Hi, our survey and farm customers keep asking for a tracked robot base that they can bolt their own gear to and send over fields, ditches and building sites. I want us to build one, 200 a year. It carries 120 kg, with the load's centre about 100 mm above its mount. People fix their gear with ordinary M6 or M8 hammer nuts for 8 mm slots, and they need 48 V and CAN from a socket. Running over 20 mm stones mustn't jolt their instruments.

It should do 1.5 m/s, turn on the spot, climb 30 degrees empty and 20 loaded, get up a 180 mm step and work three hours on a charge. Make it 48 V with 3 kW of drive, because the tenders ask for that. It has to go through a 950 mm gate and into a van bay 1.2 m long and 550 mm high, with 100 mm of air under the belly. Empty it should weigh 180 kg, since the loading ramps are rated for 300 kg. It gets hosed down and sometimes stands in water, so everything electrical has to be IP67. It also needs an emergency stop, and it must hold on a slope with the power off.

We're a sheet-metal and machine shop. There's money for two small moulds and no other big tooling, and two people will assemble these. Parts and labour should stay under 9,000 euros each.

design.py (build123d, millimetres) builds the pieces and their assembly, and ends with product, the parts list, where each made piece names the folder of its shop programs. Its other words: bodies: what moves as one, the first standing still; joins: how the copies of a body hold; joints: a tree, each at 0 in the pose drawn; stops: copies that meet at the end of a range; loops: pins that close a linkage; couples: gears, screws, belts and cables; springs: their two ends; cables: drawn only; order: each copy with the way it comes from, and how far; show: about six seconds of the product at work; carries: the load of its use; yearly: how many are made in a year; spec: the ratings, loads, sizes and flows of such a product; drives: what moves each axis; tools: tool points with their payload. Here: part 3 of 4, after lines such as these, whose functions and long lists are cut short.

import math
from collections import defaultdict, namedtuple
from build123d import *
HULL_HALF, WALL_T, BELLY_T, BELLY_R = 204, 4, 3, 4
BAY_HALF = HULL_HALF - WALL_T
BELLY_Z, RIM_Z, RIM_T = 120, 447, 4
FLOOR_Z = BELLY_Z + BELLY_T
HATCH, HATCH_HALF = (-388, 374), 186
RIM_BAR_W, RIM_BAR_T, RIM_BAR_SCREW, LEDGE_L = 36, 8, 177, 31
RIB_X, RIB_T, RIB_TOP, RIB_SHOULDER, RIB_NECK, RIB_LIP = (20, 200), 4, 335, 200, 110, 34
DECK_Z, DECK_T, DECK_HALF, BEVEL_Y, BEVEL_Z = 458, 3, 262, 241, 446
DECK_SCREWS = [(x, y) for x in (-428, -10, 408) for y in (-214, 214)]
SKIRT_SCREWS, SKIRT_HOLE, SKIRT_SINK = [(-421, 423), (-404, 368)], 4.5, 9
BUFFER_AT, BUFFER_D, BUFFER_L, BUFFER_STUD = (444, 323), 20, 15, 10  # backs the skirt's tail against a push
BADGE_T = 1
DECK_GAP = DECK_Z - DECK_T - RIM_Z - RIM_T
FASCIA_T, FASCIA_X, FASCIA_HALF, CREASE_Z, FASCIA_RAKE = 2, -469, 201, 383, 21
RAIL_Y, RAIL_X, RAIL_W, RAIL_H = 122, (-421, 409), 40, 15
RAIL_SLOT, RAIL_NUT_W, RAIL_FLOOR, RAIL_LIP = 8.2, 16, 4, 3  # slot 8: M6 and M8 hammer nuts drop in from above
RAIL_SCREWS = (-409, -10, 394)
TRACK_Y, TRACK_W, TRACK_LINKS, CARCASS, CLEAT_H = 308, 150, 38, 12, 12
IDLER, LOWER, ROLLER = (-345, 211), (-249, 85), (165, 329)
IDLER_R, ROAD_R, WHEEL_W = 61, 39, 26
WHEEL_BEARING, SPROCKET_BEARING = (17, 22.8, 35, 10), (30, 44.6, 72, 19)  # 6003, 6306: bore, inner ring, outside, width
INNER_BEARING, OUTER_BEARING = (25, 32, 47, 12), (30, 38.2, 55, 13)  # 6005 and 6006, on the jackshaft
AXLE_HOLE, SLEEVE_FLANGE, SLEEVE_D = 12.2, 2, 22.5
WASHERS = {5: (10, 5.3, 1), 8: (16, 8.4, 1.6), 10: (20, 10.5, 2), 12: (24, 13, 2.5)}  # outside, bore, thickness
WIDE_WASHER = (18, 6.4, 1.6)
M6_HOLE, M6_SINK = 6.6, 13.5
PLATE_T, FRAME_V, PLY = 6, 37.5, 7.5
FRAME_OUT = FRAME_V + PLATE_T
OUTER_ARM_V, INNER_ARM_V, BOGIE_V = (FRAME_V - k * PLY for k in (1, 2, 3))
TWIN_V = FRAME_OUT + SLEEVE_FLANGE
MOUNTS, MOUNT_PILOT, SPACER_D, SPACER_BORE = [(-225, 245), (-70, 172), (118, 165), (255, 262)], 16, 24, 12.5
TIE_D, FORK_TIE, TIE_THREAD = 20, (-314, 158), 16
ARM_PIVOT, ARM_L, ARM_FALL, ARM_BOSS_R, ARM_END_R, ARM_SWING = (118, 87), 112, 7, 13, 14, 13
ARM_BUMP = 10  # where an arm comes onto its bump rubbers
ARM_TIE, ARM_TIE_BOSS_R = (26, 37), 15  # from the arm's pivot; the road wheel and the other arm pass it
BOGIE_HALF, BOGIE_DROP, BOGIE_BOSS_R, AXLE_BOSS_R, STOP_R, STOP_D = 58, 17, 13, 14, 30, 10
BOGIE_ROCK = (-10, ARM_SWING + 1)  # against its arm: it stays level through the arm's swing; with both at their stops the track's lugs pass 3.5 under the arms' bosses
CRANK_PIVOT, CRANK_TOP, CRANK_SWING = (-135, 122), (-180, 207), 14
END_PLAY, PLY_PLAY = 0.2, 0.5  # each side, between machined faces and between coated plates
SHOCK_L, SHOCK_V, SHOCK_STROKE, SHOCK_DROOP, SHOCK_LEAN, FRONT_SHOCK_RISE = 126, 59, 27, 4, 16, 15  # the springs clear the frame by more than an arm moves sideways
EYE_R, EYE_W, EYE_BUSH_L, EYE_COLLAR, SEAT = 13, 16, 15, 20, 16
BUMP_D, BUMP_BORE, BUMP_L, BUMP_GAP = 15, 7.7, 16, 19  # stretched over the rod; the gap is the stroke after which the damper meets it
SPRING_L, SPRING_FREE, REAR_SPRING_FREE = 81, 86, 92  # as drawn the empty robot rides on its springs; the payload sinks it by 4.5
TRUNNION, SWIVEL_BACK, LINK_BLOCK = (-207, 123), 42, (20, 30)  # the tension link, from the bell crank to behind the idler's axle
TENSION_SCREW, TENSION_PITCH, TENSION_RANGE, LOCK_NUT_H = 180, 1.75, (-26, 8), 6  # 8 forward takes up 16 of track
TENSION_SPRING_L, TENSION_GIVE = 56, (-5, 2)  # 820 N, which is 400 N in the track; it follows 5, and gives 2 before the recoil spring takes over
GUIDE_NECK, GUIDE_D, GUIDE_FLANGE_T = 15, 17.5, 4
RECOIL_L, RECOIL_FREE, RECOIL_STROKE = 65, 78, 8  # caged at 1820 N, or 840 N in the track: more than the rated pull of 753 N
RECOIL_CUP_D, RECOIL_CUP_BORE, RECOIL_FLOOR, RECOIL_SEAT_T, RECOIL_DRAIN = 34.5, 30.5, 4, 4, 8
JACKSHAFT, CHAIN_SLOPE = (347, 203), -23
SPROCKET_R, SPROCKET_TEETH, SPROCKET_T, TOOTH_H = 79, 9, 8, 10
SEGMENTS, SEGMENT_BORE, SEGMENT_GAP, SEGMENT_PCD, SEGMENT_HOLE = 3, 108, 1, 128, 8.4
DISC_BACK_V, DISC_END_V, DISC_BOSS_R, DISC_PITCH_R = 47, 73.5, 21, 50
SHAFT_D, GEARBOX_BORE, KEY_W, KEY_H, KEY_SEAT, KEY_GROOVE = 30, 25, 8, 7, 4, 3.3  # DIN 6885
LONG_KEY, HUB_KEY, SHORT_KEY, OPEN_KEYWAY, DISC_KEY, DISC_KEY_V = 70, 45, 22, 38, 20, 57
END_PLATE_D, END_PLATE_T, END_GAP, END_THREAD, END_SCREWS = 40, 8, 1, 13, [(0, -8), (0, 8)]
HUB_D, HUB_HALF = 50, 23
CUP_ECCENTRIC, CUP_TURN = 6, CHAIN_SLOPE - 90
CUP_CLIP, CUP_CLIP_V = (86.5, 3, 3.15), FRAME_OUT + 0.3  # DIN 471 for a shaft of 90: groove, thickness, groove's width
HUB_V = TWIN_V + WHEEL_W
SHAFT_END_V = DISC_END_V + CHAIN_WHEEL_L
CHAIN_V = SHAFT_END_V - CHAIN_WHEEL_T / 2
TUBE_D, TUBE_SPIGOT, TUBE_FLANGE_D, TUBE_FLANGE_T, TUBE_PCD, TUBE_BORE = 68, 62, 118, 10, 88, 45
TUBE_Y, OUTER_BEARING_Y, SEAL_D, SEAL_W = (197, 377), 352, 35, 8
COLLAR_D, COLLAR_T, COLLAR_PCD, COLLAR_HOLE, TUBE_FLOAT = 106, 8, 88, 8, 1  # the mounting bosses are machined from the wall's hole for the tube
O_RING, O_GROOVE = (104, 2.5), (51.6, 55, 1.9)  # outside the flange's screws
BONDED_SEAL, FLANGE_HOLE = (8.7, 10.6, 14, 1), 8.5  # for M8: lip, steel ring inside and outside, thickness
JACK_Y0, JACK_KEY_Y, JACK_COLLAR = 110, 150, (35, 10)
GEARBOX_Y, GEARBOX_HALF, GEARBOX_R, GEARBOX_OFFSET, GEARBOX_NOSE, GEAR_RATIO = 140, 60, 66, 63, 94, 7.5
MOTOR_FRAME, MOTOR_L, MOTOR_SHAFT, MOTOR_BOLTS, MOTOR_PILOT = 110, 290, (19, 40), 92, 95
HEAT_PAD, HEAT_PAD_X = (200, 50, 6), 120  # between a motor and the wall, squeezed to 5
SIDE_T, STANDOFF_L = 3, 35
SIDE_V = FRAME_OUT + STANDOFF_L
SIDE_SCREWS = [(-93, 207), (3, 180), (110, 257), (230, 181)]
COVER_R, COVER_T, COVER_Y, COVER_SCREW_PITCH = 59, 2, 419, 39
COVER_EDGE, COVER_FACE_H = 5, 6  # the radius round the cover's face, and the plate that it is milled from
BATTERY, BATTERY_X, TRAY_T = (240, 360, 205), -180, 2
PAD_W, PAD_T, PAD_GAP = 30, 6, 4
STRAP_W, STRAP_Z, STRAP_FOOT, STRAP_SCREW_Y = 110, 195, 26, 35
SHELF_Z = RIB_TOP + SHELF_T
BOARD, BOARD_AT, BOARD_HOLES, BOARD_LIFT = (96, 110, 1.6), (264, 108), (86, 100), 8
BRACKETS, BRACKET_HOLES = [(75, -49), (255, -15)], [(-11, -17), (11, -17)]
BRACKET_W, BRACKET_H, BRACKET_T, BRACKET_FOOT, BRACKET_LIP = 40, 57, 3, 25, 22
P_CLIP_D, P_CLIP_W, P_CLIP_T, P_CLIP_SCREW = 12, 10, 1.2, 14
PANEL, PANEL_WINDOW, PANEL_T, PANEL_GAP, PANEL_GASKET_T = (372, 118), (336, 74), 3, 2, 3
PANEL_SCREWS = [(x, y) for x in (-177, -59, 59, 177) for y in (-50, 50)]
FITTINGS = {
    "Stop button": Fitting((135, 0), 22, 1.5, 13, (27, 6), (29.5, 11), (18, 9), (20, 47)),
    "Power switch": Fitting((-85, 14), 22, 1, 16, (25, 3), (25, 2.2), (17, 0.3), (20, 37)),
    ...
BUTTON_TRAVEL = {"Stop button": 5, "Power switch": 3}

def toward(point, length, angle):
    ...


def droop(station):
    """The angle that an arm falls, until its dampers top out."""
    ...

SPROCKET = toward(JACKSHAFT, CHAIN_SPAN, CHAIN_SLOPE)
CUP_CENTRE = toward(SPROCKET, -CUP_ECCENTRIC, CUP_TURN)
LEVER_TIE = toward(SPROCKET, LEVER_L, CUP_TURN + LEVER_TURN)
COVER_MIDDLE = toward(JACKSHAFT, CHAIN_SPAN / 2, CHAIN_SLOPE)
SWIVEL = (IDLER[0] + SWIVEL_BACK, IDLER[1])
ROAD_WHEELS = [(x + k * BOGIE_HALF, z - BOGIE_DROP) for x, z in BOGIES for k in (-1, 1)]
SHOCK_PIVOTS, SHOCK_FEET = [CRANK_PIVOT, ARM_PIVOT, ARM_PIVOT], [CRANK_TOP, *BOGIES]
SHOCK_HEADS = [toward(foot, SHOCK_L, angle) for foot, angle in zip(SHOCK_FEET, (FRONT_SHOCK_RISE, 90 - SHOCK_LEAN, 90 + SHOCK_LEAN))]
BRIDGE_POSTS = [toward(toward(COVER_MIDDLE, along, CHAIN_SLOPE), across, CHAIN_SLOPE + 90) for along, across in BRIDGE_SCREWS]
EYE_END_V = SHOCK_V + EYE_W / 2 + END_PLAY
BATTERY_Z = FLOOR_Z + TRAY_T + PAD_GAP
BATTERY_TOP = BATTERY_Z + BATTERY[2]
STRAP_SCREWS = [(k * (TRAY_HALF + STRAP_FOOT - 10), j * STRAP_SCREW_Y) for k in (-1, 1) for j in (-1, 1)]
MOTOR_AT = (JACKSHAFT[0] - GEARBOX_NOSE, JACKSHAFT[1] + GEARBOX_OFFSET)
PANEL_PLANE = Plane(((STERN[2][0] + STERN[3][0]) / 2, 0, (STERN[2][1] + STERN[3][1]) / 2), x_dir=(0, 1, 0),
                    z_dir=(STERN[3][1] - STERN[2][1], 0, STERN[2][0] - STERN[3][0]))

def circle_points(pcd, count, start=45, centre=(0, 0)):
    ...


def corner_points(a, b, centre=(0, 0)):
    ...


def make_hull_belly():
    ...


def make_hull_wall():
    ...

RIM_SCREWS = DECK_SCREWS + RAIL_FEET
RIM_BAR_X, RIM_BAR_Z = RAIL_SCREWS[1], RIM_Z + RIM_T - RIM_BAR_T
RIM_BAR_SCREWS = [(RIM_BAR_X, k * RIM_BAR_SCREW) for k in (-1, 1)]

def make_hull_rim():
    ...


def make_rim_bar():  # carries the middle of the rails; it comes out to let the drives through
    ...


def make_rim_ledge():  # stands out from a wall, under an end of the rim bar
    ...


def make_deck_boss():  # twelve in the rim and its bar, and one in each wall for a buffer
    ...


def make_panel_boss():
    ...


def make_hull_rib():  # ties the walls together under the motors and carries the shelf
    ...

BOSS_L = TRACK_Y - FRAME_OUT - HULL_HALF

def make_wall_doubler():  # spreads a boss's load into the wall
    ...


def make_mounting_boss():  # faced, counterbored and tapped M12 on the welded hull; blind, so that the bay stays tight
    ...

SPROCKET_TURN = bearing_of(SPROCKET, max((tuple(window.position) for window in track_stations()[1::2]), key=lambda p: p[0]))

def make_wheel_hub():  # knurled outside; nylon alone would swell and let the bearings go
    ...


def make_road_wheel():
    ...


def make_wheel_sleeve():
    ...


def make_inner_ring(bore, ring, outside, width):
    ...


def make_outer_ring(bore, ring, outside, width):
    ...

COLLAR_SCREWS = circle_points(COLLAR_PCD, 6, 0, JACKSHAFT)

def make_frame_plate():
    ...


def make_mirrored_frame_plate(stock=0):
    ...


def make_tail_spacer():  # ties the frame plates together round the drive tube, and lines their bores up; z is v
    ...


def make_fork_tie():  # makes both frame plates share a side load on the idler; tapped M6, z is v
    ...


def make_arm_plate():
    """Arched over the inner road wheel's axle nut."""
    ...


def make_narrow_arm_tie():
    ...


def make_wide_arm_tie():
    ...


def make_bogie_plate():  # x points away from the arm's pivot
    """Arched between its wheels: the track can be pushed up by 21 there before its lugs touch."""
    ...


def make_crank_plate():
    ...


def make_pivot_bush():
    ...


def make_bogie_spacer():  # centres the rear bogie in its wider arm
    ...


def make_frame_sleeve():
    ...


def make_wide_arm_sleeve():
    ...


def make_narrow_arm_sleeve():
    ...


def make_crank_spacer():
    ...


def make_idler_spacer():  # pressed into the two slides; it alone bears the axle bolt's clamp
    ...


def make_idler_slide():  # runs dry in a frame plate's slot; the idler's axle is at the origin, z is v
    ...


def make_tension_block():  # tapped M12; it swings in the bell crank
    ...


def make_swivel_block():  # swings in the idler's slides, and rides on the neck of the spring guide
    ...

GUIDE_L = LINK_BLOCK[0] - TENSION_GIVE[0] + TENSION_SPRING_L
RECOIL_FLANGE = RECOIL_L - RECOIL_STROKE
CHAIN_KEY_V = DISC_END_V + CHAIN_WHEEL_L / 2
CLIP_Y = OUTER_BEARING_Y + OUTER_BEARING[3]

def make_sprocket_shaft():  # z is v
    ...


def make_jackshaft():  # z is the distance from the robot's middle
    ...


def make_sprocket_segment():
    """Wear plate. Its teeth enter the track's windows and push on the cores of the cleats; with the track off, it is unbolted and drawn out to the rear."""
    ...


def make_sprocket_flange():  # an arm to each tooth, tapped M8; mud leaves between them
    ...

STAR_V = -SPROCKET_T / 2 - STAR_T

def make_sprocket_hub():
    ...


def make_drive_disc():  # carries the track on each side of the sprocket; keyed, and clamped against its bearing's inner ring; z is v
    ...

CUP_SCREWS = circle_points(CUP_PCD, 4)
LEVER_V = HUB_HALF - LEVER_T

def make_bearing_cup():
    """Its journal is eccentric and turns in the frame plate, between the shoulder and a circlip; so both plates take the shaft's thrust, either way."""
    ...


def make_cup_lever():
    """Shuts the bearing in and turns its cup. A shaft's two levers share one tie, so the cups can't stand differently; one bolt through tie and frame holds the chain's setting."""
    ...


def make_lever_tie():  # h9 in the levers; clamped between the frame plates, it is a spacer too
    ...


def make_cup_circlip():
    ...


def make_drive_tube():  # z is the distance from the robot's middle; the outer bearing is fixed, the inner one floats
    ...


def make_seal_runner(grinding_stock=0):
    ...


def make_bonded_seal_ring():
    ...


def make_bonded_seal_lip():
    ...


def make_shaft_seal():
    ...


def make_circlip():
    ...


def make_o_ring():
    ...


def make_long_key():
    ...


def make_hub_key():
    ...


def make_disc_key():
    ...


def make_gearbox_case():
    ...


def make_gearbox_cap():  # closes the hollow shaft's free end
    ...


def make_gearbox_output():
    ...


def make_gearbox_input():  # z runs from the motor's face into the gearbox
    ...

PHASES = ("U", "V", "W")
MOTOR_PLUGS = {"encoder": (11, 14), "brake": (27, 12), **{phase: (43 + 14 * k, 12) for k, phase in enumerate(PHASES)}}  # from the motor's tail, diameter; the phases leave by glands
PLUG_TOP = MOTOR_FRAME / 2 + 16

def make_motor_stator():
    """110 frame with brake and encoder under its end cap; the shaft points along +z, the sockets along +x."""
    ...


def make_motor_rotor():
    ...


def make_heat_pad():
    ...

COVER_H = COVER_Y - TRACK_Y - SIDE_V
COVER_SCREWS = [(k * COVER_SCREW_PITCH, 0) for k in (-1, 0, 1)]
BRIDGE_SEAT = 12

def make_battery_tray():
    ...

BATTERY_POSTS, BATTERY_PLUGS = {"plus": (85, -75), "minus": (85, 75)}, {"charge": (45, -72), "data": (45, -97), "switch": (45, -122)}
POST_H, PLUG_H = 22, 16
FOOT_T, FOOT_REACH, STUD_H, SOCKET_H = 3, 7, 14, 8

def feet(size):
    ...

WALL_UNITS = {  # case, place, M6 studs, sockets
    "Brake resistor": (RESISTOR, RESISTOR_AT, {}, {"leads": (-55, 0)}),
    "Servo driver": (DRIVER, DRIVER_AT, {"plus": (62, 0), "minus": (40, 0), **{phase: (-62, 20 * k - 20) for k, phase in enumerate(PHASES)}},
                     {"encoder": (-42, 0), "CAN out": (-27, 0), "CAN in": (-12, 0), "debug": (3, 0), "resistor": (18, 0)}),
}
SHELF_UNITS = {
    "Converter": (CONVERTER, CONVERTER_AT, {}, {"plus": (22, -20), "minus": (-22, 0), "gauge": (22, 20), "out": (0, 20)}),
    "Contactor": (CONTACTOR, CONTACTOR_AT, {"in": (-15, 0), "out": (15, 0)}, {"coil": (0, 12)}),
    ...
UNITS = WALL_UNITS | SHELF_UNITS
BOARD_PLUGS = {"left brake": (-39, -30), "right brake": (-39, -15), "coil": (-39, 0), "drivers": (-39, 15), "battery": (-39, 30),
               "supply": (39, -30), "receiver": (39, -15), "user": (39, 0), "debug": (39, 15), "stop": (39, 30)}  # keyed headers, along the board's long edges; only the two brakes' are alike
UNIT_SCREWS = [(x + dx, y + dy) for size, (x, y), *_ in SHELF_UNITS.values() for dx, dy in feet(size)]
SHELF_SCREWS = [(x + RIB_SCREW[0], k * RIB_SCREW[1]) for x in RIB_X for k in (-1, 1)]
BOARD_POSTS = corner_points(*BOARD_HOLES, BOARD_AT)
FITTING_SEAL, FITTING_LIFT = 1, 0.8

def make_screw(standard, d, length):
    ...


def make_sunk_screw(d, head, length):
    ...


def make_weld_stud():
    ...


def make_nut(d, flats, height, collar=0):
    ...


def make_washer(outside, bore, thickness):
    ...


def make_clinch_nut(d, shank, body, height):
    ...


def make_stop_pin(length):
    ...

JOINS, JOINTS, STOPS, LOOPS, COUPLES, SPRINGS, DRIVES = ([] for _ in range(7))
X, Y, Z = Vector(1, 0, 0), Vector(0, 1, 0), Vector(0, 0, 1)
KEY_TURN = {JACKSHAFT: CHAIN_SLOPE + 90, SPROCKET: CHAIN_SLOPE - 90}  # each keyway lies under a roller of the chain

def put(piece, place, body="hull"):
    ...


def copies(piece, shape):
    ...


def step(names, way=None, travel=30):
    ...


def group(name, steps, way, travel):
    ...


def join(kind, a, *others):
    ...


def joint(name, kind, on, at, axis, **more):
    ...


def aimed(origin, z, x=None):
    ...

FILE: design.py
class Flank:
    """One track with its frame, suspension and drive; s is -1 on the left and 1 on the right."""

    def __init__(self, side, s):
        self.side, self.s, self.out = side, s, Y * s
        self.carried = []  # the wheels that the track turns: joint and copy
        self.outer_wheels = []  # the steps that wait for the track
        self.taut = {f"{side} swivel.slide": 0, f"{side} recoil": 0}  # the track's own tension keeps both springs of the link at their lengths

    def point(self, p, v=0):
        return Vector(p[0], self.s * (TRACK_Y + v), p[1])

    def at(self, p, v, way=1, turn=0):
        """For a round piece: its z points outward (1) or inward (-1)."""
        return aimed(self.point(p, v), self.out * way, X.rotate(Axis.Y, -turn))

    def flat(self, p, v0, v1, turn=0, flip=1):
        """For a plate that lies between v0 and v1."""
        return aimed(self.point(p, max(v0, v1, key=lambda v: v * self.s * flip)), Y * -flip, X.rotate(Axis.Y, -turn) * flip)

    def bearing(self, size, place, inner_body, outer_body):
        return [put(f"Bearing {size} inner ring", place, inner_body), put(f"Bearing {size} outer ring", place, outer_body)]

    def wheel(self, name, piece, p, v, way, carrier, long=False):
        """A wheel with its bearings and sleeves, as a group; v is its plain face."""
        name, axis = f"{self.side} {name}", self.out * way
        disc, hub = put(piece, self.at(p, v, way, 30), name), put("Wheel hub", self.at(p, v, way), name)
        join("overmould", disc, hub)
        steps = [step(hub), step(disc, axis)]  # they come out of the mould as one
        for k, face in ((-1, v), (1, v + way * WHEEL_W)):
            rings = self.bearing(6003, self.at(p, face, -k * way), carrier, name)
            sleeve = put("Long wheel sleeve" if long and k < 0 else "Wheel sleeve", self.at(p, face, -k * way), carrier)
            join("press", rings[1], hub)
            steps += [step(rings, axis * k, 15), step(sleeve, axis * k, 18)]
        joint(name, "hinge", carrier, self.point(p, v + way * WHEEL_W / 2), -Y)
        self.carried.append((name, disc))
        return {"group": name, "steps": steps}, "@" + name

    def bolt(self, piece, nut, p, half, head, body):
        """A through bolt whose head lies outside (1) or inside (-1), and its lock nut."""
        return [step(put(piece, self.at(p, head * half, head), body), self.out * head, 2 * half + 25),
                step(put(nut, self.at(p, -head * half, -head), body), self.out * -head, 25)]

    def washed_bolt(self, d, length, p, half, head, body):
        washers = [step(put(f"Washer M{d}", self.at(p, k * half, k), body), self.out * k, 25) for k in (-1, 1)]
        return washers + self.bolt(f"Bolt M{d}x{length}", f"Lock nut M{d}", p, half + WASHERS[d][2], head, body)

    def twin(self, name, piece, p, carrier, long=False):
        """Gives the steps for the inner wheel and the axle bolt; the outer wheel and the nut follow the track."""
        (inner, first), (outer, last) = (self.wheel(f"{place} {name}", piece, p, k * TWIN_V, k, carrier, long) for k, place in ((-1, "inner"), (1, "outer")))
        inner_washer, outer_washer, bolt, nut = self.washed_bolt(12, 170, p, HUB_V + SLEEVE_FLANGE, -1, carrier)
        self.outer_wheels += [outer, step(last, self.out, 60), outer_washer, nut]
        return [inner, step(first, -self.out, 40), inner_washer, bolt]

    def bush(self, plate, p, v, way, body):
        """A bush that is pressed into a plate's face at v."""
        liner = put("Pivot bush", self.at(p, v, -way), body)
        join("press", liner, plate)
        return step(liner, self.out * way, 12)

    def bushed(self, piece, p, v, k, body, flip=1, second=None):
        """A plate with its bush pressed in from the far face, and a second one from the near face, as a group."""
        plate = put(piece, self.flat(p, k * v, k * (v + PLATE_T), flip=flip), body)
        liners = [self.bush(plate, point, k * face, way, body) for point, face, way in [(p, v + PLATE_T, k)] + [(second, v, -k)] * bool(second)]
        return plate, {"group": plate, "steps": [step(plate), *liners]}

    def bogie(self, end, p, arm, flip):
        name = f"{self.side} {end} bogie"
        (inner, first), (outer, last) = (self.bushed("Bogie plate", p, BOGIE_V, k, name, flip) for k in (-1, 1))
        steps, axles = [first, step("@" + inner)], [(p[0] + k * BOGIE_HALF, p[1] - BOGIE_DROP) for k in (-1, 1)]
        for axle in axles:
            made, ref = self.wheel(f"road wheel {ROAD_WHEELS.index(axle) + 1}", "Road wheel", axle, -WHEEL_W / 2, 1, name)
            steps += [made, step(ref, self.out, 30)]
        steps += [last, step("@" + outer, self.out, 20)]
        for axle in axles:
            steps += self.bolt("Bolt M12x60", "Lock nut M12", axle, BOGIE_V + PLATE_T, 1, name)
        joint(name, "hinge", arm, self.point(p), Y * flip, range=list(BOGIE_ROCK), after={arm: ARM_BUMP})
        return name, outer, steps

    def arm(self, end, station, v, flip, sleeve, tie, length):
        """A welded fork. The bogie goes in from its open end, on its sleeve; the stop pin is pressed through last."""
        name, p = f"{self.side} {end} arm", SHOCK_FEET[station]
        joint(name, "hinge", "hull", self.point(ARM_PIVOT), Y * -flip, range=[-droop(station), ARM_SWING], holds_by="load")
        inner, outer = (put("Arm plate", self.flat(ARM_PIVOT, k * v, k * (v + PLATE_T), flip=flip), name) for k in (-1, 1))
        bar = put(tie, self.at((ARM_PIVOT[0] + flip * ARM_TIE[0], ARM_PIVOT[1] + ARM_TIE[1]), 0), name)
        join("weld", bar, inner, outer)  # MIG: a fillet of 3 round each shoulder, and plug welds dressed flush
        fork = [step(inner), step(bar, self.out, 10), step(outer, self.out, 10), self.bush(inner, ARM_PIVOT, -v - PLATE_T, -1, name), self.bush(outer, ARM_PIVOT, v + PLATE_T, 1, name)]
        pin = put(f"Stop pin {length}", self.at((p[0], p[1] + STOP_R), -length / 2), name)
        join("press", pin, inner, outer)
        bogie, lever, steps = self.bogie(end, p, name, flip)
        STOPS.extend({"joint": bogie, "at": angle, "between": [lever, pin]} for angle in BOGIE_ROCK)
        steps.append(step(put(sleeve, self.at(p, -v), name), self.out, 2 * v + 5))
        if v == OUTER_ARM_V:
            steps += [step(put("Bogie spacer", self.at(p, k * (INNER_ARM_V - PLY_PLAY), k), name), self.out * k, 10) for k in (-1, 1)]
        return name, [*fork, *group(bogie, steps, -Z, 70), step(pin, self.out, length + 5)]

    def tension_link(self, crank, slide):
        """Pushes the idler forward as the lower wheel rises, so that the track's loop keeps its length and the drive's pull can't lift the crank; the tension spring takes up the rest.
        A stone in the track drives the idler back against the recoil spring. The two springs free 22 of the loop, and a stone of 20 takes 18.
        A hexagon key sets the screw through a window of the track, and a socket reaches the lock nut from below."""
        pivot, screw, lock, recoil, swivel = (f"{self.side} {what}" for what in ("tension block", "tension screw", "lock nut", "recoil", "swivel"))
        along, half = (self.point(TRUNNION) - self.point(SWIVEL)).normalized(), LINK_BLOCK[0] / 2
        head, seat, back = self.point(SWIVEL) + along * (TENSION_GIVE[0] - half), self.point(SWIVEL) + along * half, self.point(TRUNNION) + along * half
        floor = head + along * (GUIDE_L + GUIDE_FLANGE_T + RECOIL_FLOOR)
        flange, stop = floor - along * RECOIL_FLANGE, floor + along * RECOIL_STROKE
        block, rider = put("Tension block", aimed(self.point(TRUNNION), Y, along), pivot), put("Swivel block", aimed(self.point(SWIVEL), Y, along), swivel)
        bolt, guide, spring = put("Tension screw", aimed(head, -along, Y), screw), put("Spring guide", aimed(head + along * GUIDE_L, -along, Y), recoil), put("Tension spring", aimed(seat, along, Y))
        cup, caged, plate = put("Recoil cup", aimed(floor, -along, Y), recoil), put("Recoil spring", aimed(flange, along, Y)), put("Recoil seat", aimed(stop, along, Y), screw)
        nut, lock_nut = put("Thin nut M12", aimed(stop + along * RECOIL_SEAT_T, along, Y), screw), put("Thin nut M12", aimed(back, along, Y), lock)
        join("glue", nut, bolt)  # high-strength thread locker
        degrees = lambda mm: round(mm * 360 / TENSION_PITCH)
        free = degrees(TENSION_RANGE[1] + 1)
        joint(pivot, "hinge", crank, self.point(TRUNNION), Y)
        joint(screw, "screw", pivot, self.point(TRUNNION), -along, pitch=TENSION_PITCH, range=[degrees(mm) for mm in TENSION_RANGE], after={lock: free, **self.taut})
        joint(lock, "screw", screw, back, along, pitch=TENSION_PITCH, range=[0, free])
        joint(recoil, "slide", screw, floor, along, range=[0, RECOIL_STROKE], after={swivel + ".slide": TENSION_GIVE[1]})
        joint(swivel, "turn-slide", recoil, self.point(SWIVEL), along, range=list(TENSION_GIVE), holds_by="load", after={recoil: 0})
        joint(slide, "slide", "hull", self.point(IDLER), -X)
        LOOPS.append({"between": [swivel, slide], "at": list(self.point(SWIVEL)), "axis": list(Y)})
        SPRINGS.extend([{"copy": spring, "from": [swivel, list(seat)], "to": [recoil, list(seat + along * TENSION_SPRING_L)]}, {"copy": caged, "from": [recoil, list(flange)], "to": [screw, list(stop)]}])
        STOPS.extend({"joint": swivel + ".slide", "at": mm, "between": [rider, end]} for mm, end in zip(TENSION_GIVE, (bolt, guide)))
        STOPS.extend([{"joint": recoil, "at": 0, "between": [guide, bolt]}, {"joint": recoil, "at": RECOIL_STROKE, "between": [cup, plate]}])
        threaded_on = ((rider, TENSION_SCREW), (spring, 160), (guide, TENSION_SCREW + 5), (cup, 155), (caged, 155), (plate, 90), (nut, 85), (block, 50), (lock_nut, 30))
        return group(screw, [step(bolt), *[step(name, along, travel) for name, travel in threaded_on]], self.out, 45)

    def crank(self):
        """The bell crank with its link."""
        name, slide, out = f"{self.side} bell crank", f"{self.side} tensioner", self.out
        joint(name, "hinge", "hull", self.point(CRANK_PIVOT), Y, range=[-droop(0), CRANK_SWING], holds_by="load", after=self.taut)
        (inner, first), (outer, last) = (self.bushed("Crank plate", CRANK_PIVOT, OUTER_ARM_V, k, name, second=TRUNNION) for k in (-1, 1))
        spacers = [put("Crank spacer", self.at(LOWER, -OUTER_ARM_V), name), put("Wide arm sleeve", self.at(CRANK_TOP, -OUTER_ARM_V), name)]
        slides, axle = [put("Idler slide", self.at(IDLER, 0, k), slide) for k in (-1, 1)], put("Idler spacer", self.at(IDLER, 0), slide)
        join("press", axle, *slides)
        return name, slide, [first, step("@" + inner), *self.tension_link(name, slide), step(spacers, out), last, step("@" + outer, out), step(put("Frame sleeve", self.at(CRANK_PIVOT, -FRAME_V)), out, 80),
                             step(slides[0], -out, 20), step(axle, out, 20), step(slides[1], out, 20)]

    def shocks(self, station, arm, sleeve, spring_piece, swing, plate):
        """A pair of coil-over shocks, one on each side of the frame."""
        foot, head, steps = SHOCK_FEET[station], SHOCK_HEADS[station], []
        along = (self.point(foot) - self.point(head)).normalized()
        for k, place in ((-1, "inner"), (1, "outer")):
            name, seat = f"{self.side} {place} shock {station + 1}", k * (SHOCK_V - EYE_W / 2 - END_PLAY)
            rod = name + " rod"
            sleeves = [put("Short eye sleeve", self.at(head, seat, k)), put(sleeve, self.at(foot, seat, k), arm)]
            eye = self.point(head, k * SHOCK_V)
            frame = aimed(eye, along, Y.cross(along))
            damper, spring, end = [put("Shock body", frame, name), put("Shock rod", frame, rod)], put(spring_piece, frame * Pos(0, 0, SEAT)), put("Shock eye", frame, rod)
            rubber = put("Bump rubber", frame * Pos(0, 0, SEAT + SPRING_L - BUMP_L), rod)
            bushes = [put("Eye bush", self.at(p, k * (SHOCK_V - EYE_BUSH_L / 2), k), body) for p, body in ((head, name), (foot, rod))]
            for pair in ((bushes[0], damper[0]), (bushes[1], end), (rubber, damper[1])):
                join("press", *pair)
            joint(name, "hinge", "hull", eye, -Y)
            joint(rod, "slide", name, eye + along * SHOCK_L, -along, range=[-SHOCK_DROOP, SHOCK_STROKE])
            LOOPS.append({"between": [rod, arm], "at": list(eye + along * SHOCK_L), "axis": list(Y)})
            SPRINGS.append({"copy": spring, "from": [name, list(eye + along * SEAT)], "to": [rod, list(eye + along * (SEAT + SPRING_L))]})
            shock = [step(damper), step(rubber, along, 35), step(spring, along, 100), step(end, along, 15), step(bushes, self.out * k, 20)]
            steps += [step(sleeves, self.out * k, 40), *group(name, shock, self.out * k, 30)]
        STOPS.extend([{"joint": arm, "at": -droop(station), "between": damper[::-1]}, {"joint": arm, "at": swing, "between": [sleeves[1], plate]}])
        return steps + self.washed_bolt(10, 160, head, EYE_END_V, 1, "hull") + self.washed_bolt(10, 160, foot, EYE_END_V, 1, arm)

    def frame_plate(self, k):
        return put("Frame plate" if k * self.s < 0 else "Mirrored frame plate", aimed(self.point((0, 0), k * FRAME_V), -Y, X))

    def key(self, piece, d, p, v, body):
        radial = X.rotate(Axis.Y, -KEY_TURN[p])
        return step(put(piece, aimed(self.point(p, v) + radial * (d / 2 - KEY_SEAT), radial, Y), body), radial, 6)

    def end_plate(self, p, v, way, body):
        end = self.at(p, v, way, KEY_TURN[p])
        return [step(put("End plate", end, body), self.out * way), step([put("Sunk screw M6x20", end * Pos(*hole, END_PLATE_T), body) for hole in END_SCREWS], self.out * way)]

    def sprocket(self, hub, drive):
        flange = put("Sprocket flange", self.flat(SPROCKET, STAR_V, -SPROCKET_T / 2, SPROCKET_TURN), drive)
        self.segments = [put("Sprocket segment", self.flat(SPROCKET, -SPROCKET_T / 2, SPROCKET_T / 2, SPROCKET_TURN + 360 * k / SEGMENTS), drive) for k in range(SEGMENTS)]
        bolts = [put("Bolt M8x16", self.at(p, SPROCKET_T / 2), drive) for p in circle_points(SEGMENT_PCD, SPROCKET_TEETH, SPROCKET_TURN, SPROCKET)]
        join("weld", flange, hub)  # MIG fillet
        return group(f"{self.side} sprocket", [step(hub), step(flange, self.out, 45), step(self.segments, self.out, 30), step(bolts, self.out, 25)], self.out, 130)

    def cartridge(self, k, shaft, drive):
        """A bearing, shut into its cup by the lever; it is pressed on the shaft by its inner ring."""
        place, inward = self.at(SPROCKET, 0, k, CUP_TURN), self.out * -k
        cup, rings = put("Bearing cup", place), self.bearing(6306, self.at(SPROCKET, k * HUB_HALF, k), drive, "hull")
        lever = put("Cup lever", self.flat(SPROCKET, k * LEVER_V, k * HUB_HALF, CUP_TURN))
        screws = [put("Button screw M5x12", place * Pos(*p, LEVER_V) * Rot(180, 0, 0)) for p in CUP_SCREWS]
        join("press", shaft, rings[0])
        clip = put("Cup circlip", self.at(CUP_CENTRE, k * CUP_CLIP_V, k, CUP_TURN))
        join("snap", clip, cup)
        return group(cup, [step(cup), step(rings, inward, 25), step(lever, inward, 10), step(screws, inward, 15)], -inward, 85), step(clip, -inward, 65)

    def spindle(self, drive):
        """Gives the steps for the shaft with its sprocket and bearings, and those for the circlips. At peak torque the outer bearing bears 9.9 kN, of a static rating of 16."""
        on_shaft = self.at(SPROCKET, 0, 1, KEY_TURN[SPROCKET])
        shaft, hub = put("Sprocket shaft", on_shaft, drive), put("Sprocket hub", on_shaft, drive)
        join("press", shaft, hub)
        steps = [step(shaft), self.key("Hub key", SHAFT_D, SPROCKET, 0, drive), *self.sprocket(hub, drive)]
        (inner, first), (outer, last) = (self.cartridge(k, shaft, drive) for k in (-1, 1))
        return steps + inner + outer + [step(put("Lever tie", self.at(LEVER_TIE, -FRAME_V)), self.out, 70)], [first, last]

    def running_gear(self):
        """The track frame is stacked on the bench from its inner plate outward, and bolted to the hull; then come the track and the outer wheels."""
        side, out, drive = self.side, self.out, f"{self.side} drive"
        joint(drive, "hinge", "hull", self.point(SPROCKET), -Y)
        inner, outer = (self.frame_plate(k) for k in (-1, 1))
        discs = [[self.key("Disc key", SHAFT_D, SPROCKET, k * DISC_KEY_V, drive), step(put("Drive disc", self.at(SPROCKET, 0, k, KEY_TURN[SPROCKET]), drive), out * k, 65)] for k in (-1, 1)]
        spindle, clips = self.spindle(drive)
        fork_screws = [step(put("Sunk screw M6x20", self.at(FORK_TIE, k * FRAME_OUT, k)), out * k) for k in (-1, 1)]
        steps = [step(inner), step([put("Tail spacer", self.at(JACKSHAFT, 0)), put("Fork tie", self.at(FORK_TIE, 0))], out), fork_screws[0],
                 step([put("Cap screw M6x16", self.at(p, -FRAME_OUT, -1)) for p in COLLAR_SCREWS], -out), *group(f"{side} spindle", spindle, out, 100)]
        front, front_steps = self.arm("front", 1, INNER_ARM_V, -1, "Narrow arm sleeve", "Narrow arm tie", 55)
        rear, rear_steps = self.arm("rear", 2, OUTER_ARM_V, 1, "Wide arm sleeve", "Wide arm tie", 70)
        scissors = [{"group": rear, "steps": rear_steps}, step("@" + rear), *group(front, front_steps, -X, 45), step(put("Frame sleeve", self.at(ARM_PIVOT, -FRAME_V)), out, 80)]
        crank, slide, crank_steps = self.crank()
        spacers = [put("Mounting spacer", self.at(p, 0)) for p in MOUNTS] + [put("Frame spacer", self.at(ROLLER, -FRAME_V))] + [put("Frame sleeve", self.at(p, -FRAME_V)) for p in SHOCK_HEADS]
        steps += [*group(f"{side} bogies", scissors, out, 90), *group(crank, crank_steps, out, 90), step(spacers, out), step(outer, out, 80), fork_screws[1], *clips,
                  *self.washed_bolt(8, 110, LEVER_TIE, FRAME_OUT, 1, "hull"), *discs[0], *self.end_plate(SPROCKET, -DISC_END_V, -1, drive), *self.bolt("Bolt M10x100", "Lock nut M10", CRANK_PIVOT, FRAME_OUT, -1, "hull")]
        steps += [step(put(piece, self.at(ARM_PIVOT, v, way)), out * way, travel) for piece, v, way, travel in (  # the arms' bolt stands out as far as the bogies' two
            ("Short eye sleeve", SHOCK_V - EYE_W / 2 - END_PLAY, 1, 30), ("Washer M10", EYE_END_V, 1, 10), ("Bolt M10x130", EYE_END_V + WASHERS[10][2], 1, 135), ("Lock nut M10", -FRAME_OUT, -1, 25))]
        for station, parts in enumerate(((crank, "Middle eye sleeve", "Shock spring", CRANK_SWING), (front, "Long eye sleeve", "Shock spring", ARM_SWING), (rear, "Middle eye sleeve", "Rear spring", ARM_SWING))):
            steps += self.shocks(station, *parts, outer)
        steps += self.twin("idler", "Idler wheel", IDLER, slide) + self.twin("lower wheel", "Idler wheel", LOWER, crank, True) + self.twin("top roller", "Road wheel", ROLLER, "hull")
        fixings = [step([put(piece, self.at(p, FRAME_OUT + lift)) for p in points], out, travel) for piece, points, lift, travel in (
            ("Washer M12", MOUNTS, 0, 10), ("Cap screw M12x120", MOUNTS, WASHERS[12][2], 125),
            ("Tube collar", [JACKSHAFT], 0, 60), ("Wide washer M6", COLLAR_SCREWS, COLLAR_T, 10), ("Cap screw M6x25", COLLAR_SCREWS, COLLAR_T + WIDE_WASHER[2], 30))]
        track = put("Track", self.flat((0, 0), 0, 0))
        COUPLES.extend({"follows": name, "drive": drive, "between": [disc, self.segments[0]], "belt": track} for name, disc in self.carried)
        # The endless track is laid on from outside, with the side plate off and the idler drawn back by 40: that leaves 5 of slack while its inner lugs ride over sprocket and road wheels.
        laid = {"put": [track], "in_place": "wound"}
        return [*group(f"{side} running gear", steps, out, 130), *fixings, laid, *discs[1], *self.outer_wheels]

    def power_train(self):
        """Motor and gearbox are bolted together on the bench and lowered in as one. At peak torque the jackshaft's outer bearing bears 6 kN, of a static rating of 8.3."""
        side, out, jack, rotor = self.side, self.out, f"{self.side} jackshaft", f"{self.side} rotor"
        middle, face = self.point(JACKSHAFT, GEARBOX_Y - TRACK_Y), self.point(MOTOR_AT, GEARBOX_Y - TRACK_Y)
        on_shaft = lambda y, way=1, turn=0: self.at(JACKSHAFT, y - TRACK_Y, way, turn)
        joint(jack, "hinge", "hull", self.point(JACKSHAFT), -Y)
        joint(rotor, "hinge", "hull", face, X)
        box = [put("Gearbox case", aimed(middle, -Y, X)), put("Gearbox output", on_shaft(GEARBOX_Y, 1, KEY_TURN[JACKSHAFT]), jack), put("Gearbox input", aimed(face, X, Z), rotor),
               put("Gearbox cap", on_shaft(GEARBOX_Y - GEARBOX_HALF + 4, -1))]
        motor = [put("Motor stator", aimed(face, X, Z)), put("Motor rotor", aimed(face, X, Z), rotor)]
        motor_screws = [put("Cap screw M8x25", aimed(face + Vector(-12, a, b), -X, Z)) for a, b in corner_points(MOTOR_BOLTS, MOTOR_BOLTS)]
        pad = put("Heat pad", self.at((HEAT_PAD_X, MOTOR_AT[1]), BAY_HALF - TRACK_Y, -1))
        join("glue", pad, self.wall)  # self-adhesive
        COUPLES.append({"follows": rotor, "drive": jack, "ratio": GEAR_RATIO, "between": [box[2], box[1]], "unit": True})
        DRIVES.append({"joint": f"{side} drive", "by": motor, "rated": 64, "peak": 189, "speed": 1010, "brake": True})  # 9.5 and 28 N m x 7.5 x 0.9; 1.5 m/s at 1260 rpm
        housing, shaft = put("Drive tube", on_shaft(0)), put("Jackshaft", on_shaft(0, 1, KEY_TURN[JACKSHAFT]), jack)
        inner, outer = (self.bearing(size, on_shaft(y), jack, "hull") for size, y in ((6005, TUBE_Y[0]), (6006, OUTER_BEARING_Y)))
        clip, seal = put("Circlip", on_shaft(CLIP_Y)), put("Shaft seal", on_shaft(TUBE_Y[1], -1))
        join("press", housing, seal)
        join("press", shaft, inner[0], outer[0])
        join("snap", clip, housing)
        runner = put("Seal runner", on_shaft(CLIP_Y), jack)
        join("glue", runner, shaft)  # retaining compound, which also seals the bore
        cartridge = [step(housing), *group(shaft, [step(shaft), step(outer, out, 60)], out, 275), step(clip, out, 45), step(inner, -out, 105), step(runner, out, 45),
                     step(seal, out, 40), step(put("O-ring", on_shaft(HULL_HALF + O_GROOVE[2] / 2)), -out, 100), self.key("Long key", GEARBOX_BORE, JACKSHAFT, JACK_KEY_Y - TRACK_Y, jack)]
        holes, flange = circle_points(TUBE_PCD, 4, centre=JACKSHAFT), HULL_HALF + TUBE_FLANGE_T - TRACK_Y
        washers = [step([put(f"Bonded seal {part}", self.at(p, flange)) for part in ("ring", "lip")], out, 10) for p in holes]
        flange_screws = [put("Cap screw M8x30", self.at(p, flange + BONDED_SEAL[3])) for p in holes]
        geared = f"{side} geared motor"
        return [{"put": [pad], "path": [list(out * -20), [0, 0, 220]]}, {"group": geared, "steps": [step(box), step(motor, -X, 45), step(motor_screws, -X, 30)]},
                {"put": ["@" + geared], "path": [list(out * -28), [-42, 0, 0], [0, 0, 350]]}, *group(f"{side} drive tube", cartridge, out, 105), *washers, step(flange_screws, out, 35)]

    def final_drive(self):
        side, out = self.side, self.out
        posts = [put("Standoff M6x35", self.at(p, FRAME_OUT)) for p in SIDE_SCREWS + BRIDGE_POSTS]
        steps, wheels = [step(posts, out, 15), step(put("Cover back", self.flat(COVER_MIDDLE, SIDE_V, SIDE_V + COVER_T, CHAIN_SLOPE)), out)], []
        for p, body in ((SPROCKET, f"{side} drive"), (JACKSHAFT, f"{side} jackshaft")):
            wheels.append(put("Chain wheel", self.at(p, CHAIN_V, -1, KEY_TURN[p]), body))
            steps += [self.key("Short key", SHAFT_D, p, CHAIN_KEY_V, body), step(wheels[-1], out, 35), *self.end_plate(p, SHAFT_END_V, 1, body)]
        steps += [step(put("Cover bridge", self.at(COVER_MIDDLE, SIDE_V + COVER_T, 1, CHAIN_SLOPE)), out),
                  step([put("Cap screw M6x25", self.at(p, SIDE_V + COVER_T + BRIDGE_SEAT)) for p in BRIDGE_POSTS], out, 45)]
        chain = put("Chain", self.flat(JACKSHAFT, CHAIN_V, CHAIN_V, CHAIN_SLOPE))
        COUPLES.append({"follows": f"{side} jackshaft", "drive": f"{side} drive", "between": wheels[::-1], "belt": chain})
        top = SIDE_V + COVER_H
        seam = top - COVER_FACE_H
        band, face = put("Cover band", self.flat(COVER_MIDDLE, SIDE_V, seam, CHAIN_SLOPE)), put("Cover face", self.at(COVER_MIDDLE, seam, 1, CHAIN_SLOPE))
        join("weld", face, band)  # TIG, dressed flush
        plate = put(f"{side.title()} side plate", aimed(self.point((0, 0), SIDE_V), -Y, X))
        label = put("Side badge", self.flat((0, 0), SIDE_V + SIDE_T, SIDE_V + SIDE_T + BADGE_T))
        join("glue", label, plate)  # foam tape
        laid = {"put": [chain], "in_place": "wound"}  # laid round its wheels open, and closed by a connecting link
        return steps + [laid, *group(f"{side} chain cover", [step(band), step(face, out, 10)], out, 40),
                        step([put("Button screw M6x10", self.at(toward(COVER_MIDDLE, s, CHAIN_SLOPE), top)) for s, _ in COVER_SCREWS], out, 20),
                        step(plate, out, 50), step([put("Button screw M6x12", self.at(p, SIDE_V + SIDE_T)) for p in SIDE_SCREWS], out, 20), step(label, out, 10)]


def unit_place(name, k=0):
    """Where a unit's foot lies: on the shelf, or on the wall of flank k."""
    at = UNITS[name][1]
    return FLANKS[k].at(at, BAY_HALF - TRACK_Y, -1) if name in WALL_UNITS else Pos(*at, SHELF_Z)


def weld_hull(flanks):
    """MIG welded in a jig, with tight seams round the bay; the studs are shot on."""
    belly = put("Hull belly", Location())
    ribs, tray = [put("Hull rib", Pos(x, 0, 0)) for x in RIB_X], put("Battery tray", Pos(BATTERY_X, 0, FLOOR_Z))
    steps = [step(belly), step(tray, Z, 400), step(ribs, Z, 400)]
    for k, f in enumerate(flanks):
        f.wall = put("Hull wall", f.flat((0, 0), BAY_HALF - TRACK_Y, HULL_HALF - TRACK_Y))
        bosses = [put("Mounting boss", f.at(p, HULL_HALF - TRACK_Y)) for p in MOUNTS]
        doublers = [put("Wall doubler", f.at(p, HULL_HALF - TRACK_Y)) for p in MOUNTS]
        tail = put("Deck boss", f.at(BUFFER_AT, HULL_HALF - TRACK_Y))
        ledge = put("Rim ledge", aimed((RIM_BAR_X, f.s * BAY_HALF, RIM_BAR_Z - RIM_BAR_T), Z, X * -f.s))
        studs = [put("Weld stud", unit_place(name, k) * Pos(*p)) for name, (size, *_) in WALL_UNITS.items() for p in feet(size)]
        join("weld", f.wall, belly, tail, ledge, *ribs, *bosses, *doublers, *studs)
        for doubler, boss in zip(doublers, bosses):
            join("weld", doubler, boss)
        steps += [step(f.wall, f.out), step([*bosses, tail], f.out), step(doublers, f.out, BOSS_L + 5), step([ledge, *studs], -f.out)]
    rim = put("Hull rim", Pos(0, 0, RIM_Z))
    deck_bosses = [put("Deck boss", Pos(x, y, RIM_Z + RIM_T)) for x, y in RIM_SCREWS if (x, abs(y)) != (RIM_BAR_X, RAIL_Y)]
    panel_bosses = [put("Panel boss", on_panel(p, -PANEL_GAP)) for p in PANEL_SCREWS]
    nuts = [put("Clinch nut M6", aimed((BATTERY_X + x, y, STRAP_Z - TRAY_T), -Z)) for x, y in STRAP_SCREWS]
    join("weld", belly, tray, rim, *ribs, *panel_bosses)
    join("weld", rim, *[f.wall for f in flanks], *deck_bosses)
    join("press", tray, *nuts)
    steps[1:2] = group("battery tray", [step(tray), step(nuts, -Z, 10)], Z, 400)
    return steps + [step(panel_bosses, PANEL_PLANE.z_dir, 15), *group("rim", [step(rim), step(deck_bosses, Z, 20)], Z, 30)]


def on_panel(point, z):
    return Location(PANEL_PLANE) * Pos(*point, PANEL_GAP + z)


def fit_electrics():
    normal = PANEL_PLANE.z_dir
    pad = put("Battery pad", Pos(BATTERY_X, 0, BATTERY_Z - PAD_GAP))
    join("glue", pad, "Battery tray-1")
    steps = [step(pad, Z, 350), step(put("Battery", Pos(BATTERY_X, 0, BATTERY_Z)), Z, 350),
             step(put("Battery strap", Pos(BATTERY_X, 0, STRAP_Z)), Z, 270),
             step([put("Button screw M6x10", Pos(BATTERY_X + x, y, STRAP_Z + TRAY_T)) for x, y in STRAP_SCREWS], Z, 280),
             step(put("Shelf", Pos(0, 0, RIB_TOP)), Z, 130), step([put("Cap screw M4x8", Pos(*p, SHELF_Z)) for p in SHELF_SCREWS], Z, 20)]
    for name, (size, (x, _), *_) in WALL_UNITS.items():  # on heat paste: the walls are their heat sinks
        for k, f in enumerate(FLANKS):
            place, under_rim = unit_place(name, k), x + size[0] / 2 + 2 * FOOT_REACH - HATCH[1]
            way_in = lambda clear: [list(f.out * -clear), *[[-under_rim - 5, 0, 0]] * (under_rim > 0), [0, 0, 130]]
            steps.append({"put": [put(name, place)], "path": way_in(16)})
            steps += [{"put": [put(piece, place * Pos(*p, z)) for p in feet(size)], "path": way_in(size[2] + SOCKET_H)} for piece, z in (("Washer M5", FOOT_T), ("Lock nut M5", FOOT_T + WASHERS[5][2]))]
    steps += [step(put(name, unit_place(name)), Z, 130) for name in SHELF_UNITS]
    steps += [step([put("Cap screw M4x8", Pos(*p, SHELF_Z + FOOT_T)) for p in UNIT_SCREWS], Z, 20), step([put("Standoff M3x8", Pos(*p, SHELF_Z)) for p in BOARD_POSTS], Z, 15),
              {"put": [put("Controller board", Pos(*BOARD_AT, SHELF_Z + BOARD_LIFT))], "path": [[0, 0, 5], [0, -6, 0], [0, 0, 115]]},
              step([put("Cap screw M3x6", Pos(*p, SHELF_Z + BOARD_LIFT + BOARD[2])) for p in BOARD_POSTS], Z, 15)]
    for k, (x, y) in enumerate(BRACKETS, 1):
        top, screw = SHELF_Z + BRACKET_H, (x, y + P_CLIP_SCREW)
        bracket, nut = put("Cable bracket", Pos(x, y, SHELF_Z)), put("Clinch nut M4", aimed((*screw, top - BRACKET_T), -Z))
        join("press", bracket, nut)
        steps += [*group(f"cable bracket {k}", [step(bracket), step(nut, -Z, 8)], Z, 130), step([put("Cap screw M4x8", Pos(x + dx, y + dy, SHELF_Z + BRACKET_T)) for dx, dy in BRACKET_HOLES], Z, 70),
                  step(put("Cable clip", Pos(x, y, top)), Z), step(put("Button screw M4x8", Pos(*screw, top + 2 * P_CLIP_T)), Z)]
    panel = [step(put("Rear panel", on_panel((0, 0), 0)))]
    for name, f in FITTINGS.items():
        seat = on_panel(f.at, PANEL_T + FITTING_LIFT)
        parts = [put(name, seat)]
        if name in BUTTON_TRAVEL:
            parts.append(put(f"{name} head", seat, name.lower()))
            joint(name.lower(), "slide", "hull", (seat * Pos(0, 0, f.flange[1])).position, -normal, range=[0, BUTTON_TRAVEL[name]])
        panel += [step(put(f"Panel seal {f.d}", on_panel(f.at, PANEL_T)), normal, 5), step(parts, normal, f.back[1] + 5),
                  step(put(f"Panel nut M{f.d}x{f.pitch}", on_panel(f.at, -f.nut[1])), -normal, f.back[1] + 5)]
        if name == "Stop button":
            panel.append(step(put("Stop button contacts", seat), -normal, 10))
    return steps + [step(put("Panel gasket", on_panel((0, 0), -PANEL_GAP)), normal), *group("rear panel", panel, normal, 60),
                    step([put("Button screw M4x8", on_panel(p, PANEL_T)) for p in PANEL_SCREWS], normal, 15)]

def close_deck():
    deck, fascia = put("Deck", Location()), put("Fascia", Location())
    seat = HULL_HALF + DECK_GAP - TRACK_Y
    steps = [step(put(piece, f.at(BUFFER_AT, v)), f.out, 15) for f in FLANKS for piece, v in (("Standoff M6x35", seat), ("Buffer", seat + STANDOFF_L))]
    bar, bosses = put("Rim bar", Pos(RIM_BAR_X, 0, RIM_BAR_Z)), [put("Deck boss", Pos(RIM_BAR_X, k * RAIL_Y, RIM_Z + RIM_T)) for k in (-1, 1)]
    join("weld", bar, *bosses)
    steps += [*group("rim bar", [step(bar), step(bosses, Z, 20)], Z, 30), step([put("Button screw M6x16", Pos(*p, RIM_Z + RIM_T)) for p in RIM_BAR_SCREWS], Z, 20),
              step(put("Deck gasket", Pos(0, 0, RIM_Z + RIM_T)), Z), step(deck, Z, 160), step([put("Wide washer M6", Pos(*p, DECK_Z)) for p in DECK_SCREWS], Z, 10),
              step([put("Button screw M6x12", Pos(*p, DECK_Z + WIDE_WASHER[2])) for p in DECK_SCREWS], Z, 20)]
    tabs, last = [step(fascia)], []
    for s in (-1, 1):
        rail = put("Rail", Pos(0, s * RAIL_Y, DECK_Z))
        caps = [put("Rail cap", aimed((x, s * RAIL_Y, DECK_Z), Z, X * k)) for x, k in zip(RAIL_X, (-1, 1))]
        label = put("Deck badge", aimed((0, s * DECK_HALF + BADGE_T * (s > 0), 0), -Y, X))
        nuts = [put("Clinch nut M4", aimed((x, s * (DECK_HALF - DECK_T - FASCIA_T), z), Y * -s)) for x, z in SKIRT_SCREWS]
        join("glue", rail, *caps)
        join("press", fascia, *nuts)
        join("glue", label, deck)  # foam tape
        tabs.append(step(nuts, Y * -s, 8))
        steps += [step(rail, Z), step([put("Button screw M6x16", Pos(x, s * RAIL_Y, DECK_Z + RAIL_FLOOR)) for x in RAIL_SCREWS], Z), step(caps[0], -X, 15), step(caps[1], X, 15)]
        last += [step([put("Sunk screw M4x8", aimed((x, s * DECK_HALF, z), Y * s)) for x, z in SKIRT_SCREWS], Y * s, 15), step(label, Y * s, 10)]
    return steps + group("fascia", tabs, -X, 80) + last


FLANKS = [Flank("left", -1), Flank("right", 1)]
ORDER = weld_hull(FLANKS)
for stage in (Flank.power_train, Flank.running_gear, Flank.final_drive):
    for flank in FLANKS:
        ORDER += stage(flank)
ORDER += fit_electrics() + close_deck()


# ================================================================ wiring
def terminal(unit, name, k=0):
    """Where a lead ends, and the way it leaves; a ring lug on an upright stud may leave in any level direction."""
    if unit == "Battery":
        x, y = {**BATTERY_POSTS, **BATTERY_PLUGS}[name]
        return (Vector(BATTERY_X + x, y, BATTERY_TOP + POST_H - 7), None) if name in BATTERY_POSTS else (Vector(BATTERY_X + x, y, BATTERY_TOP + PLUG_H), Z)
    if unit == "Motor":
        return Vector(MOTOR_AT[0] - MOTOR_L + MOTOR_PLUGS[name][0], FLANKS[k].s * GEARBOX_Y, MOTOR_AT[1] + PLUG_TOP), Z
    if unit == "Board":
        return Vector(*BOARD_AT, SHELF_Z + BOARD_LIFT + BOARD[2]) + Vector(*BOARD_PLUGS[name]), Z
    if unit == "Panel":
        f = FITTINGS[name]
        return on_panel((f.at[0] + 5 * k, f.at[1]), PANEL_T + FITTING_LIFT - f.back[1]).position, -PANEL_PLANE.z_dir
    size, _, studs, sockets = UNITS[unit]
    top = Plane(unit_place(unit, k)).offset(size[2])
    if name in sockets:
        return top.from_local_coords((*sockets[name], SOCKET_H)), top.z_dir
    lug = top.from_local_coords((*studs[name], STUD_H - 4))
    if unit in SHELF_UNITS:
        return lug, None
    return (lug - X * 3, -X) if name in PHASES else (lug + top.z_dir * 4, top.z_dir)  # a driver's supply comes by angled lugs


def lead(d, colour, start, end, height=None, *by):
    """A cable that rises from each end to its height and passes the points in by; its bends have a radius of 4 d."""
    ends = [terminal(*start), terminal(*end)]
    middle, legs = [Vector(*p) if len(p) > 2 else Vector(*p, height) for p in by], []
    for (point, way), other in zip(ends, (middle[0] if by else ends[1][0], middle[-1] if by else ends[0][0])):
        if way is None:
            level = Vector(other.X - point.X, other.Y - point.Y).normalized()
            legs.append([point + level * 3, point + level * 22])
        elif way == Z:
            legs.append([point, Vector(point.X, point.Y, height)])
        else:
            corner = point + way * 20
            rise = (height or corner.Z) - corner.Z
            legs.append([point, corner] + [corner + (Vector(way.X, way.Y).normalized() + Z) * rise] * (rise > 1))
    corners = legs[0] + middle + legs[1][::-1]
    corners = [corners[0], *[b for a, b, c in zip(corners, corners[1:], corners[2:]) if (b - a).get_angle(c - b) > 0.1], corners[-1]]
    ways = [(b - a).normalized() for a, b in zip(corners, corners[1:])]
    through = [(corners[0], ways[0])]
    for corner, before, after in zip(corners[1:], ways, ways[1:]):
        setback = 4 * d * math.tan(math.radians(before.get_angle(after) / 2))
        through += [(corner - before * setback, before), (corner + after * setback, after)]
    through.append((corners[-1], ways[-1]))
    return {"d": d, "finish": f"{colour} rubber", "through": [["hull", [round(c, 1) for c in p], [round(c, 3) for c in way]] for p, way in through]}


BUNDLE = [(2.9, 0), (-0.9, 3.8), (-0.9, -3.8), (-3.9, 0)]  # where a cable of 6 and three of 4 lie in a clip
BUNDLE_Z = SHELF_Z + BRACKET_H + P_CLIP_T + P_CLIP_D / 2


def clipped(place, *brackets, way=1):
    """The points that lead a cable through clips."""
    return [(BRACKETS[k][0] + way * dx, BRACKETS[k][1] + BUNDLE[place][0], BUNDLE_Z + BUNDLE[place][1]) for k in brackets for dx in (-BRACKET_W / 2, BRACKET_W / 2)]


def wiring():
    driver, fuse, minus = "Servo driver", "Fuse holder", "Minus post"
    cables = [lead(8.5, "red", ("Battery", "plus"), (fuse, "in")), lead(8.5, "black", ("Battery", "minus"), (minus, "stud")), lead(8.5, "red", (fuse, "out"), ("Contactor", "in")),
              lead(7, "black", (minus, "stud"), (driver, "minus", 1)), lead(7, "black", (minus, "stud"), (driver, "minus", 0), 378, (120, 8), (120, -20))]
    for k in (0, 1):
        studs = sorted(PHASES, key=lambda phase: -terminal(driver, phase, k)[0].Z)  # the right driver hangs the other way up, and is set for the reverse phase order
        cables += [lead(7, "orange", ("Motor", phase, k), (driver, stud, k), terminal(driver, stud, k)[0].Z) for phase, stud in zip(PHASES, studs)]
        cables += [lead(7, "red", ("Contactor", "out"), (driver, "plus", k)), lead(6, "green", (driver, "encoder", k), ("Motor", "encoder", k), 420),
                   lead(5, "white", (driver, "resistor", k), ("Brake resistor", "leads", k), 428)]
    return cables + [
        lead(4, "grey", ("Board", "left brake"), ("Motor", "brake", 0), 396, (205, -35), (145, -45), *clipped(2, 0, way=-1)),
        lead(4, "grey", ("Board", "right brake"), ("Motor", "brake", 1), 372, (95, 85)),
        lead(4, "grey", ("Board", "coil"), ("Contactor", "coil"), 415),
        lead(4, "violet", ("Board", "drivers"), (driver, "CAN in", 1), 410, (135, 75)),
        lead(4, "violet", (driver, "CAN out", 1), (driver, "CAN in", 0), 432),
        lead(4, "violet", ("Battery", "data"), ("Board", "battery"), 420, *clipped(1, 0), (125, -45)),
        lead(4, "violet", ("Board", "user"), ("Panel", "User socket", 1), 400),
        lead(4, "grey", ("Board", "receiver"), ("Receiver", "data"), 418),
        lead(4, "grey", ("Board", "debug"), ("Panel", "Controller debug port"), 385),
        lead(4, "yellow", ("Board", "stop"), ("Panel", "Stop button"), 385),
        lead(4, "grey", ("Converter", "out"), ("Board", "supply"), 424),
        lead(4, "grey", ("Battery", "switch"), ("Panel", "Power switch"), 403, *clipped(3, 0, 1)),
        lead(3, "red", (fuse, "logic"), ("Converter", "plus"), 412, (160, -40), (235, -155)),
        lead(3, "black", (minus, "logic"), ("Converter", "minus"), 436),
        lead(4, "grey", ("Converter", "gauge"), ("Panel", "Battery display"), 414),
        lead(3, "red", (fuse, "user"), ("Panel", "User socket", -1), 410, (150, 8), *clipped(1, 1)),
        lead(3, "black", (minus, "user"), ("Panel", "User socket", 0), 430),
        lead(6, "black", ("Battery", "charge"), ("Panel", "Charge socket"), 405, *clipped(0, 0, 1)),
        lead(4, "grey", (driver, "debug", 1), ("Panel", "Driver debug port"), 398, (135, 72), (220, 58, 406), (290, 46)),
        lead(3, "black", ("Receiver", "antenna"), ("Panel", "Antenna"), 405),
    ]


if __name__ == "__main__":
    assembly = Compound(children=[
        *copies("Hull belly", make_hull_belly()),  # Hull belly
        *copies("Hull rib", make_hull_rib()),  # Hull rib
        *copies("Battery tray", make_battery_tray()),  # Battery tray
        *copies("Hull wall", make_hull_wall()),  # Hull wall
        *copies("Mounting boss", make_mounting_boss()),  # Mounting boss
        *copies("Wall doubler", make_wall_doubler()),  # Wall doubler
        *copies("Hull rim", make_hull_rim()),  # Hull rim
        *copies("Rim bar", make_rim_bar()),  # Rim bar
        *copies("Rim ledge", make_rim_ledge()),  # Rim ledge
        *copies("Weld stud", make_weld_stud()),  # Weld stud
        *copies("Deck boss", make_deck_boss()),  # Deck boss
        *copies("Panel boss", make_panel_boss()),  # Panel boss
        *copies("Clinch nut M6", make_clinch_nut(6, 8.7, 11, 4)),  # Clinch nut M6
        *copies("Gearbox case", make_gearbox_case()),  # Gearbox case
        *copies("Gearbox output", make_gearbox_output()),  # Gearbox output
        *copies("Gearbox input", make_gearbox_input()),  # Gearbox input
        *copies("Gearbox cap", make_gearbox_cap()),  # Gearbox cap
        *copies("Motor stator", make_motor_stator()),  # Motor stator
        *copies("Motor rotor", make_motor_rotor()),  # Motor rotor
        *copies("Heat pad", make_heat_pad()),  # Heat pad
        *copies("Drive tube", make_drive_tube()),  # Drive tube
        *copies("Jackshaft", make_jackshaft()),  # Jackshaft
        *copies("Bearing 6005 inner ring", make_inner_ring(*INNER_BEARING)),  # Bearing 6005 inner ring
        *copies("Bearing 6005 outer ring", make_outer_ring(*INNER_BEARING)),  # Bearing 6005 outer ring
        *copies("Bearing 6006 inner ring", make_inner_ring(*OUTER_BEARING)),  # Bearing 6006 inner ring
        *copies("Bearing 6006 outer ring", make_outer_ring(*OUTER_BEARING)),  # Bearing 6006 outer ring
        *copies("Circlip", make_circlip()),  # Circlip
        *copies("Shaft seal", make_shaft_seal()),  # Shaft seal
        *copies("Seal runner", make_seal_runner()),  # Seal runner
        *copies("O-ring", make_o_ring()),  # O-ring
        *copies("Long key", make_long_key()),  # Long key
        *copies("Bonded seal ring", make_bonded_seal_ring()),  # Bonded seal ring
        *copies("Bonded seal lip", make_bonded_seal_lip()),  # Bonded seal lip
        *copies("Cap screw M8x30", make_screw("ISO4762", 8, 30)),  # Cap screw M8x30
        *copies("Cap screw M8x25", make_screw("ISO4762", 8, 25)),  # Cap screw M8x25
        *copies("Frame plate", make_frame_plate()),  # Frame plate
        *copies("Mirrored frame plate", make_mirrored_frame_plate()),  # Mirrored frame plate
        *copies("Tail spacer", make_tail_spacer()),  # Tail spacer
        *copies("Fork tie", make_fork_tie()),  # Fork tie
        *copies("Sunk screw M6x20", make_sunk_screw(6, M6_SINK, 20)),  # Sunk screw M6x20
        *copies("Bearing cup", make_bearing_cup()),  # Bearing cup
        *copies("Cup lever", make_cup_lever()),  # Cup lever
        *copies("Lever tie", make_lever_tie()),  # Lever tie
        *copies("Cup circlip", make_cup_circlip()),  # Cup circlip
        *copies("Bearing 6306 inner ring", make_inner_ring(*SPROCKET_BEARING)),  # Bearing 6306 inner ring
        *copies("Bearing 6306 outer ring", make_outer_ring(*SPROCKET_BEARING)),  # Bearing 6306 outer ring
        *copies("Washer M8", make_washer(*WASHERS[8])),  # Washer M8
        *copies("Bolt M8x110", make_screw("ISO4014", 8, 110)),  # Bolt M8x110
        *copies("Lock nut M8", make_nut(8, 13, 6.8, 2.4)),  # Lock nut M8
        *copies("Sprocket shaft", make_sprocket_shaft()),  # Sprocket shaft
        *copies("Hub key", make_hub_key()),  # Hub key
        *copies("Disc key", make_disc_key()),  # Disc key
        *copies("Drive disc", make_drive_disc()),  # Drive disc
        *copies("Sprocket hub", make_sprocket_hub()),  # Sprocket hub
        *copies("Sprocket flange", make_sprocket_flange()),  # Sprocket flange
        *copies("Sprocket segment", make_sprocket_segment()),  # Sprocket segment
        *copies("Bolt M8x16", make_screw("ISO4017", 8, 16)),  # Bolt M8x16
        *copies("Arm plate", make_arm_plate()),  # Arm plate
        *copies("Narrow arm tie", make_narrow_arm_tie()),  # Narrow arm tie
        *copies("Wide arm tie", make_wide_arm_tie()),  # Wide arm tie
        *copies("Pivot bush", make_pivot_bush()),  # Pivot bush
        *copies("Stop pin 55", make_stop_pin(55)),  # Stop pin 55
        *copies("Bogie plate", make_bogie_plate()),  # Bogie plate
        *copies("Road wheel", make_road_wheel()),  # Road wheel
        *copies("Wheel hub", make_wheel_hub()),  # Wheel hub
        *copies("Bearing 6003 inner ring", make_inner_ring(*WHEEL_BEARING)),  # Bearing 6003 inner ring
        *copies("Bearing 6003 outer ring", make_outer_ring(*WHEEL_BEARING)),  # Bearing 6003 outer ring
        *copies("Wheel sleeve", make_wheel_sleeve()),  # Wheel sleeve
        *copies("Bolt M12x60", make_screw("ISO4014", 12, 60)),  # Bolt M12x60
        *copies("Lock nut M12", make_nut(12, 18, 10.8, 3.6)),  # Lock nut M12
        *copies("Narrow arm sleeve", make_narrow_arm_sleeve()),  # Narrow arm sleeve
        *copies("Stop pin 70", make_stop_pin(70)),  # Stop pin 70
        *copies("Bogie spacer", make_bogie_spacer()),  # Bogie spacer
        *copies("Wide arm sleeve", make_wide_arm_sleeve()),  # Wide arm sleeve
        *copies("Frame sleeve", make_frame_sleeve()),  # Frame sleeve
        *copies("Crank plate", make_crank_plate()),  # Crank plate
        *copies("Crank spacer", make_crank_spacer()),  # Crank spacer
        *copies("Idler slide", make_idler_slide()),  # Idler slide
        *copies("Idler spacer", make_idler_spacer()),  # Idler spacer
        *copies("Tension block", make_tension_block()),  # Tension block
        *copies("Swivel block", make_swivel_block()),  # Swivel block
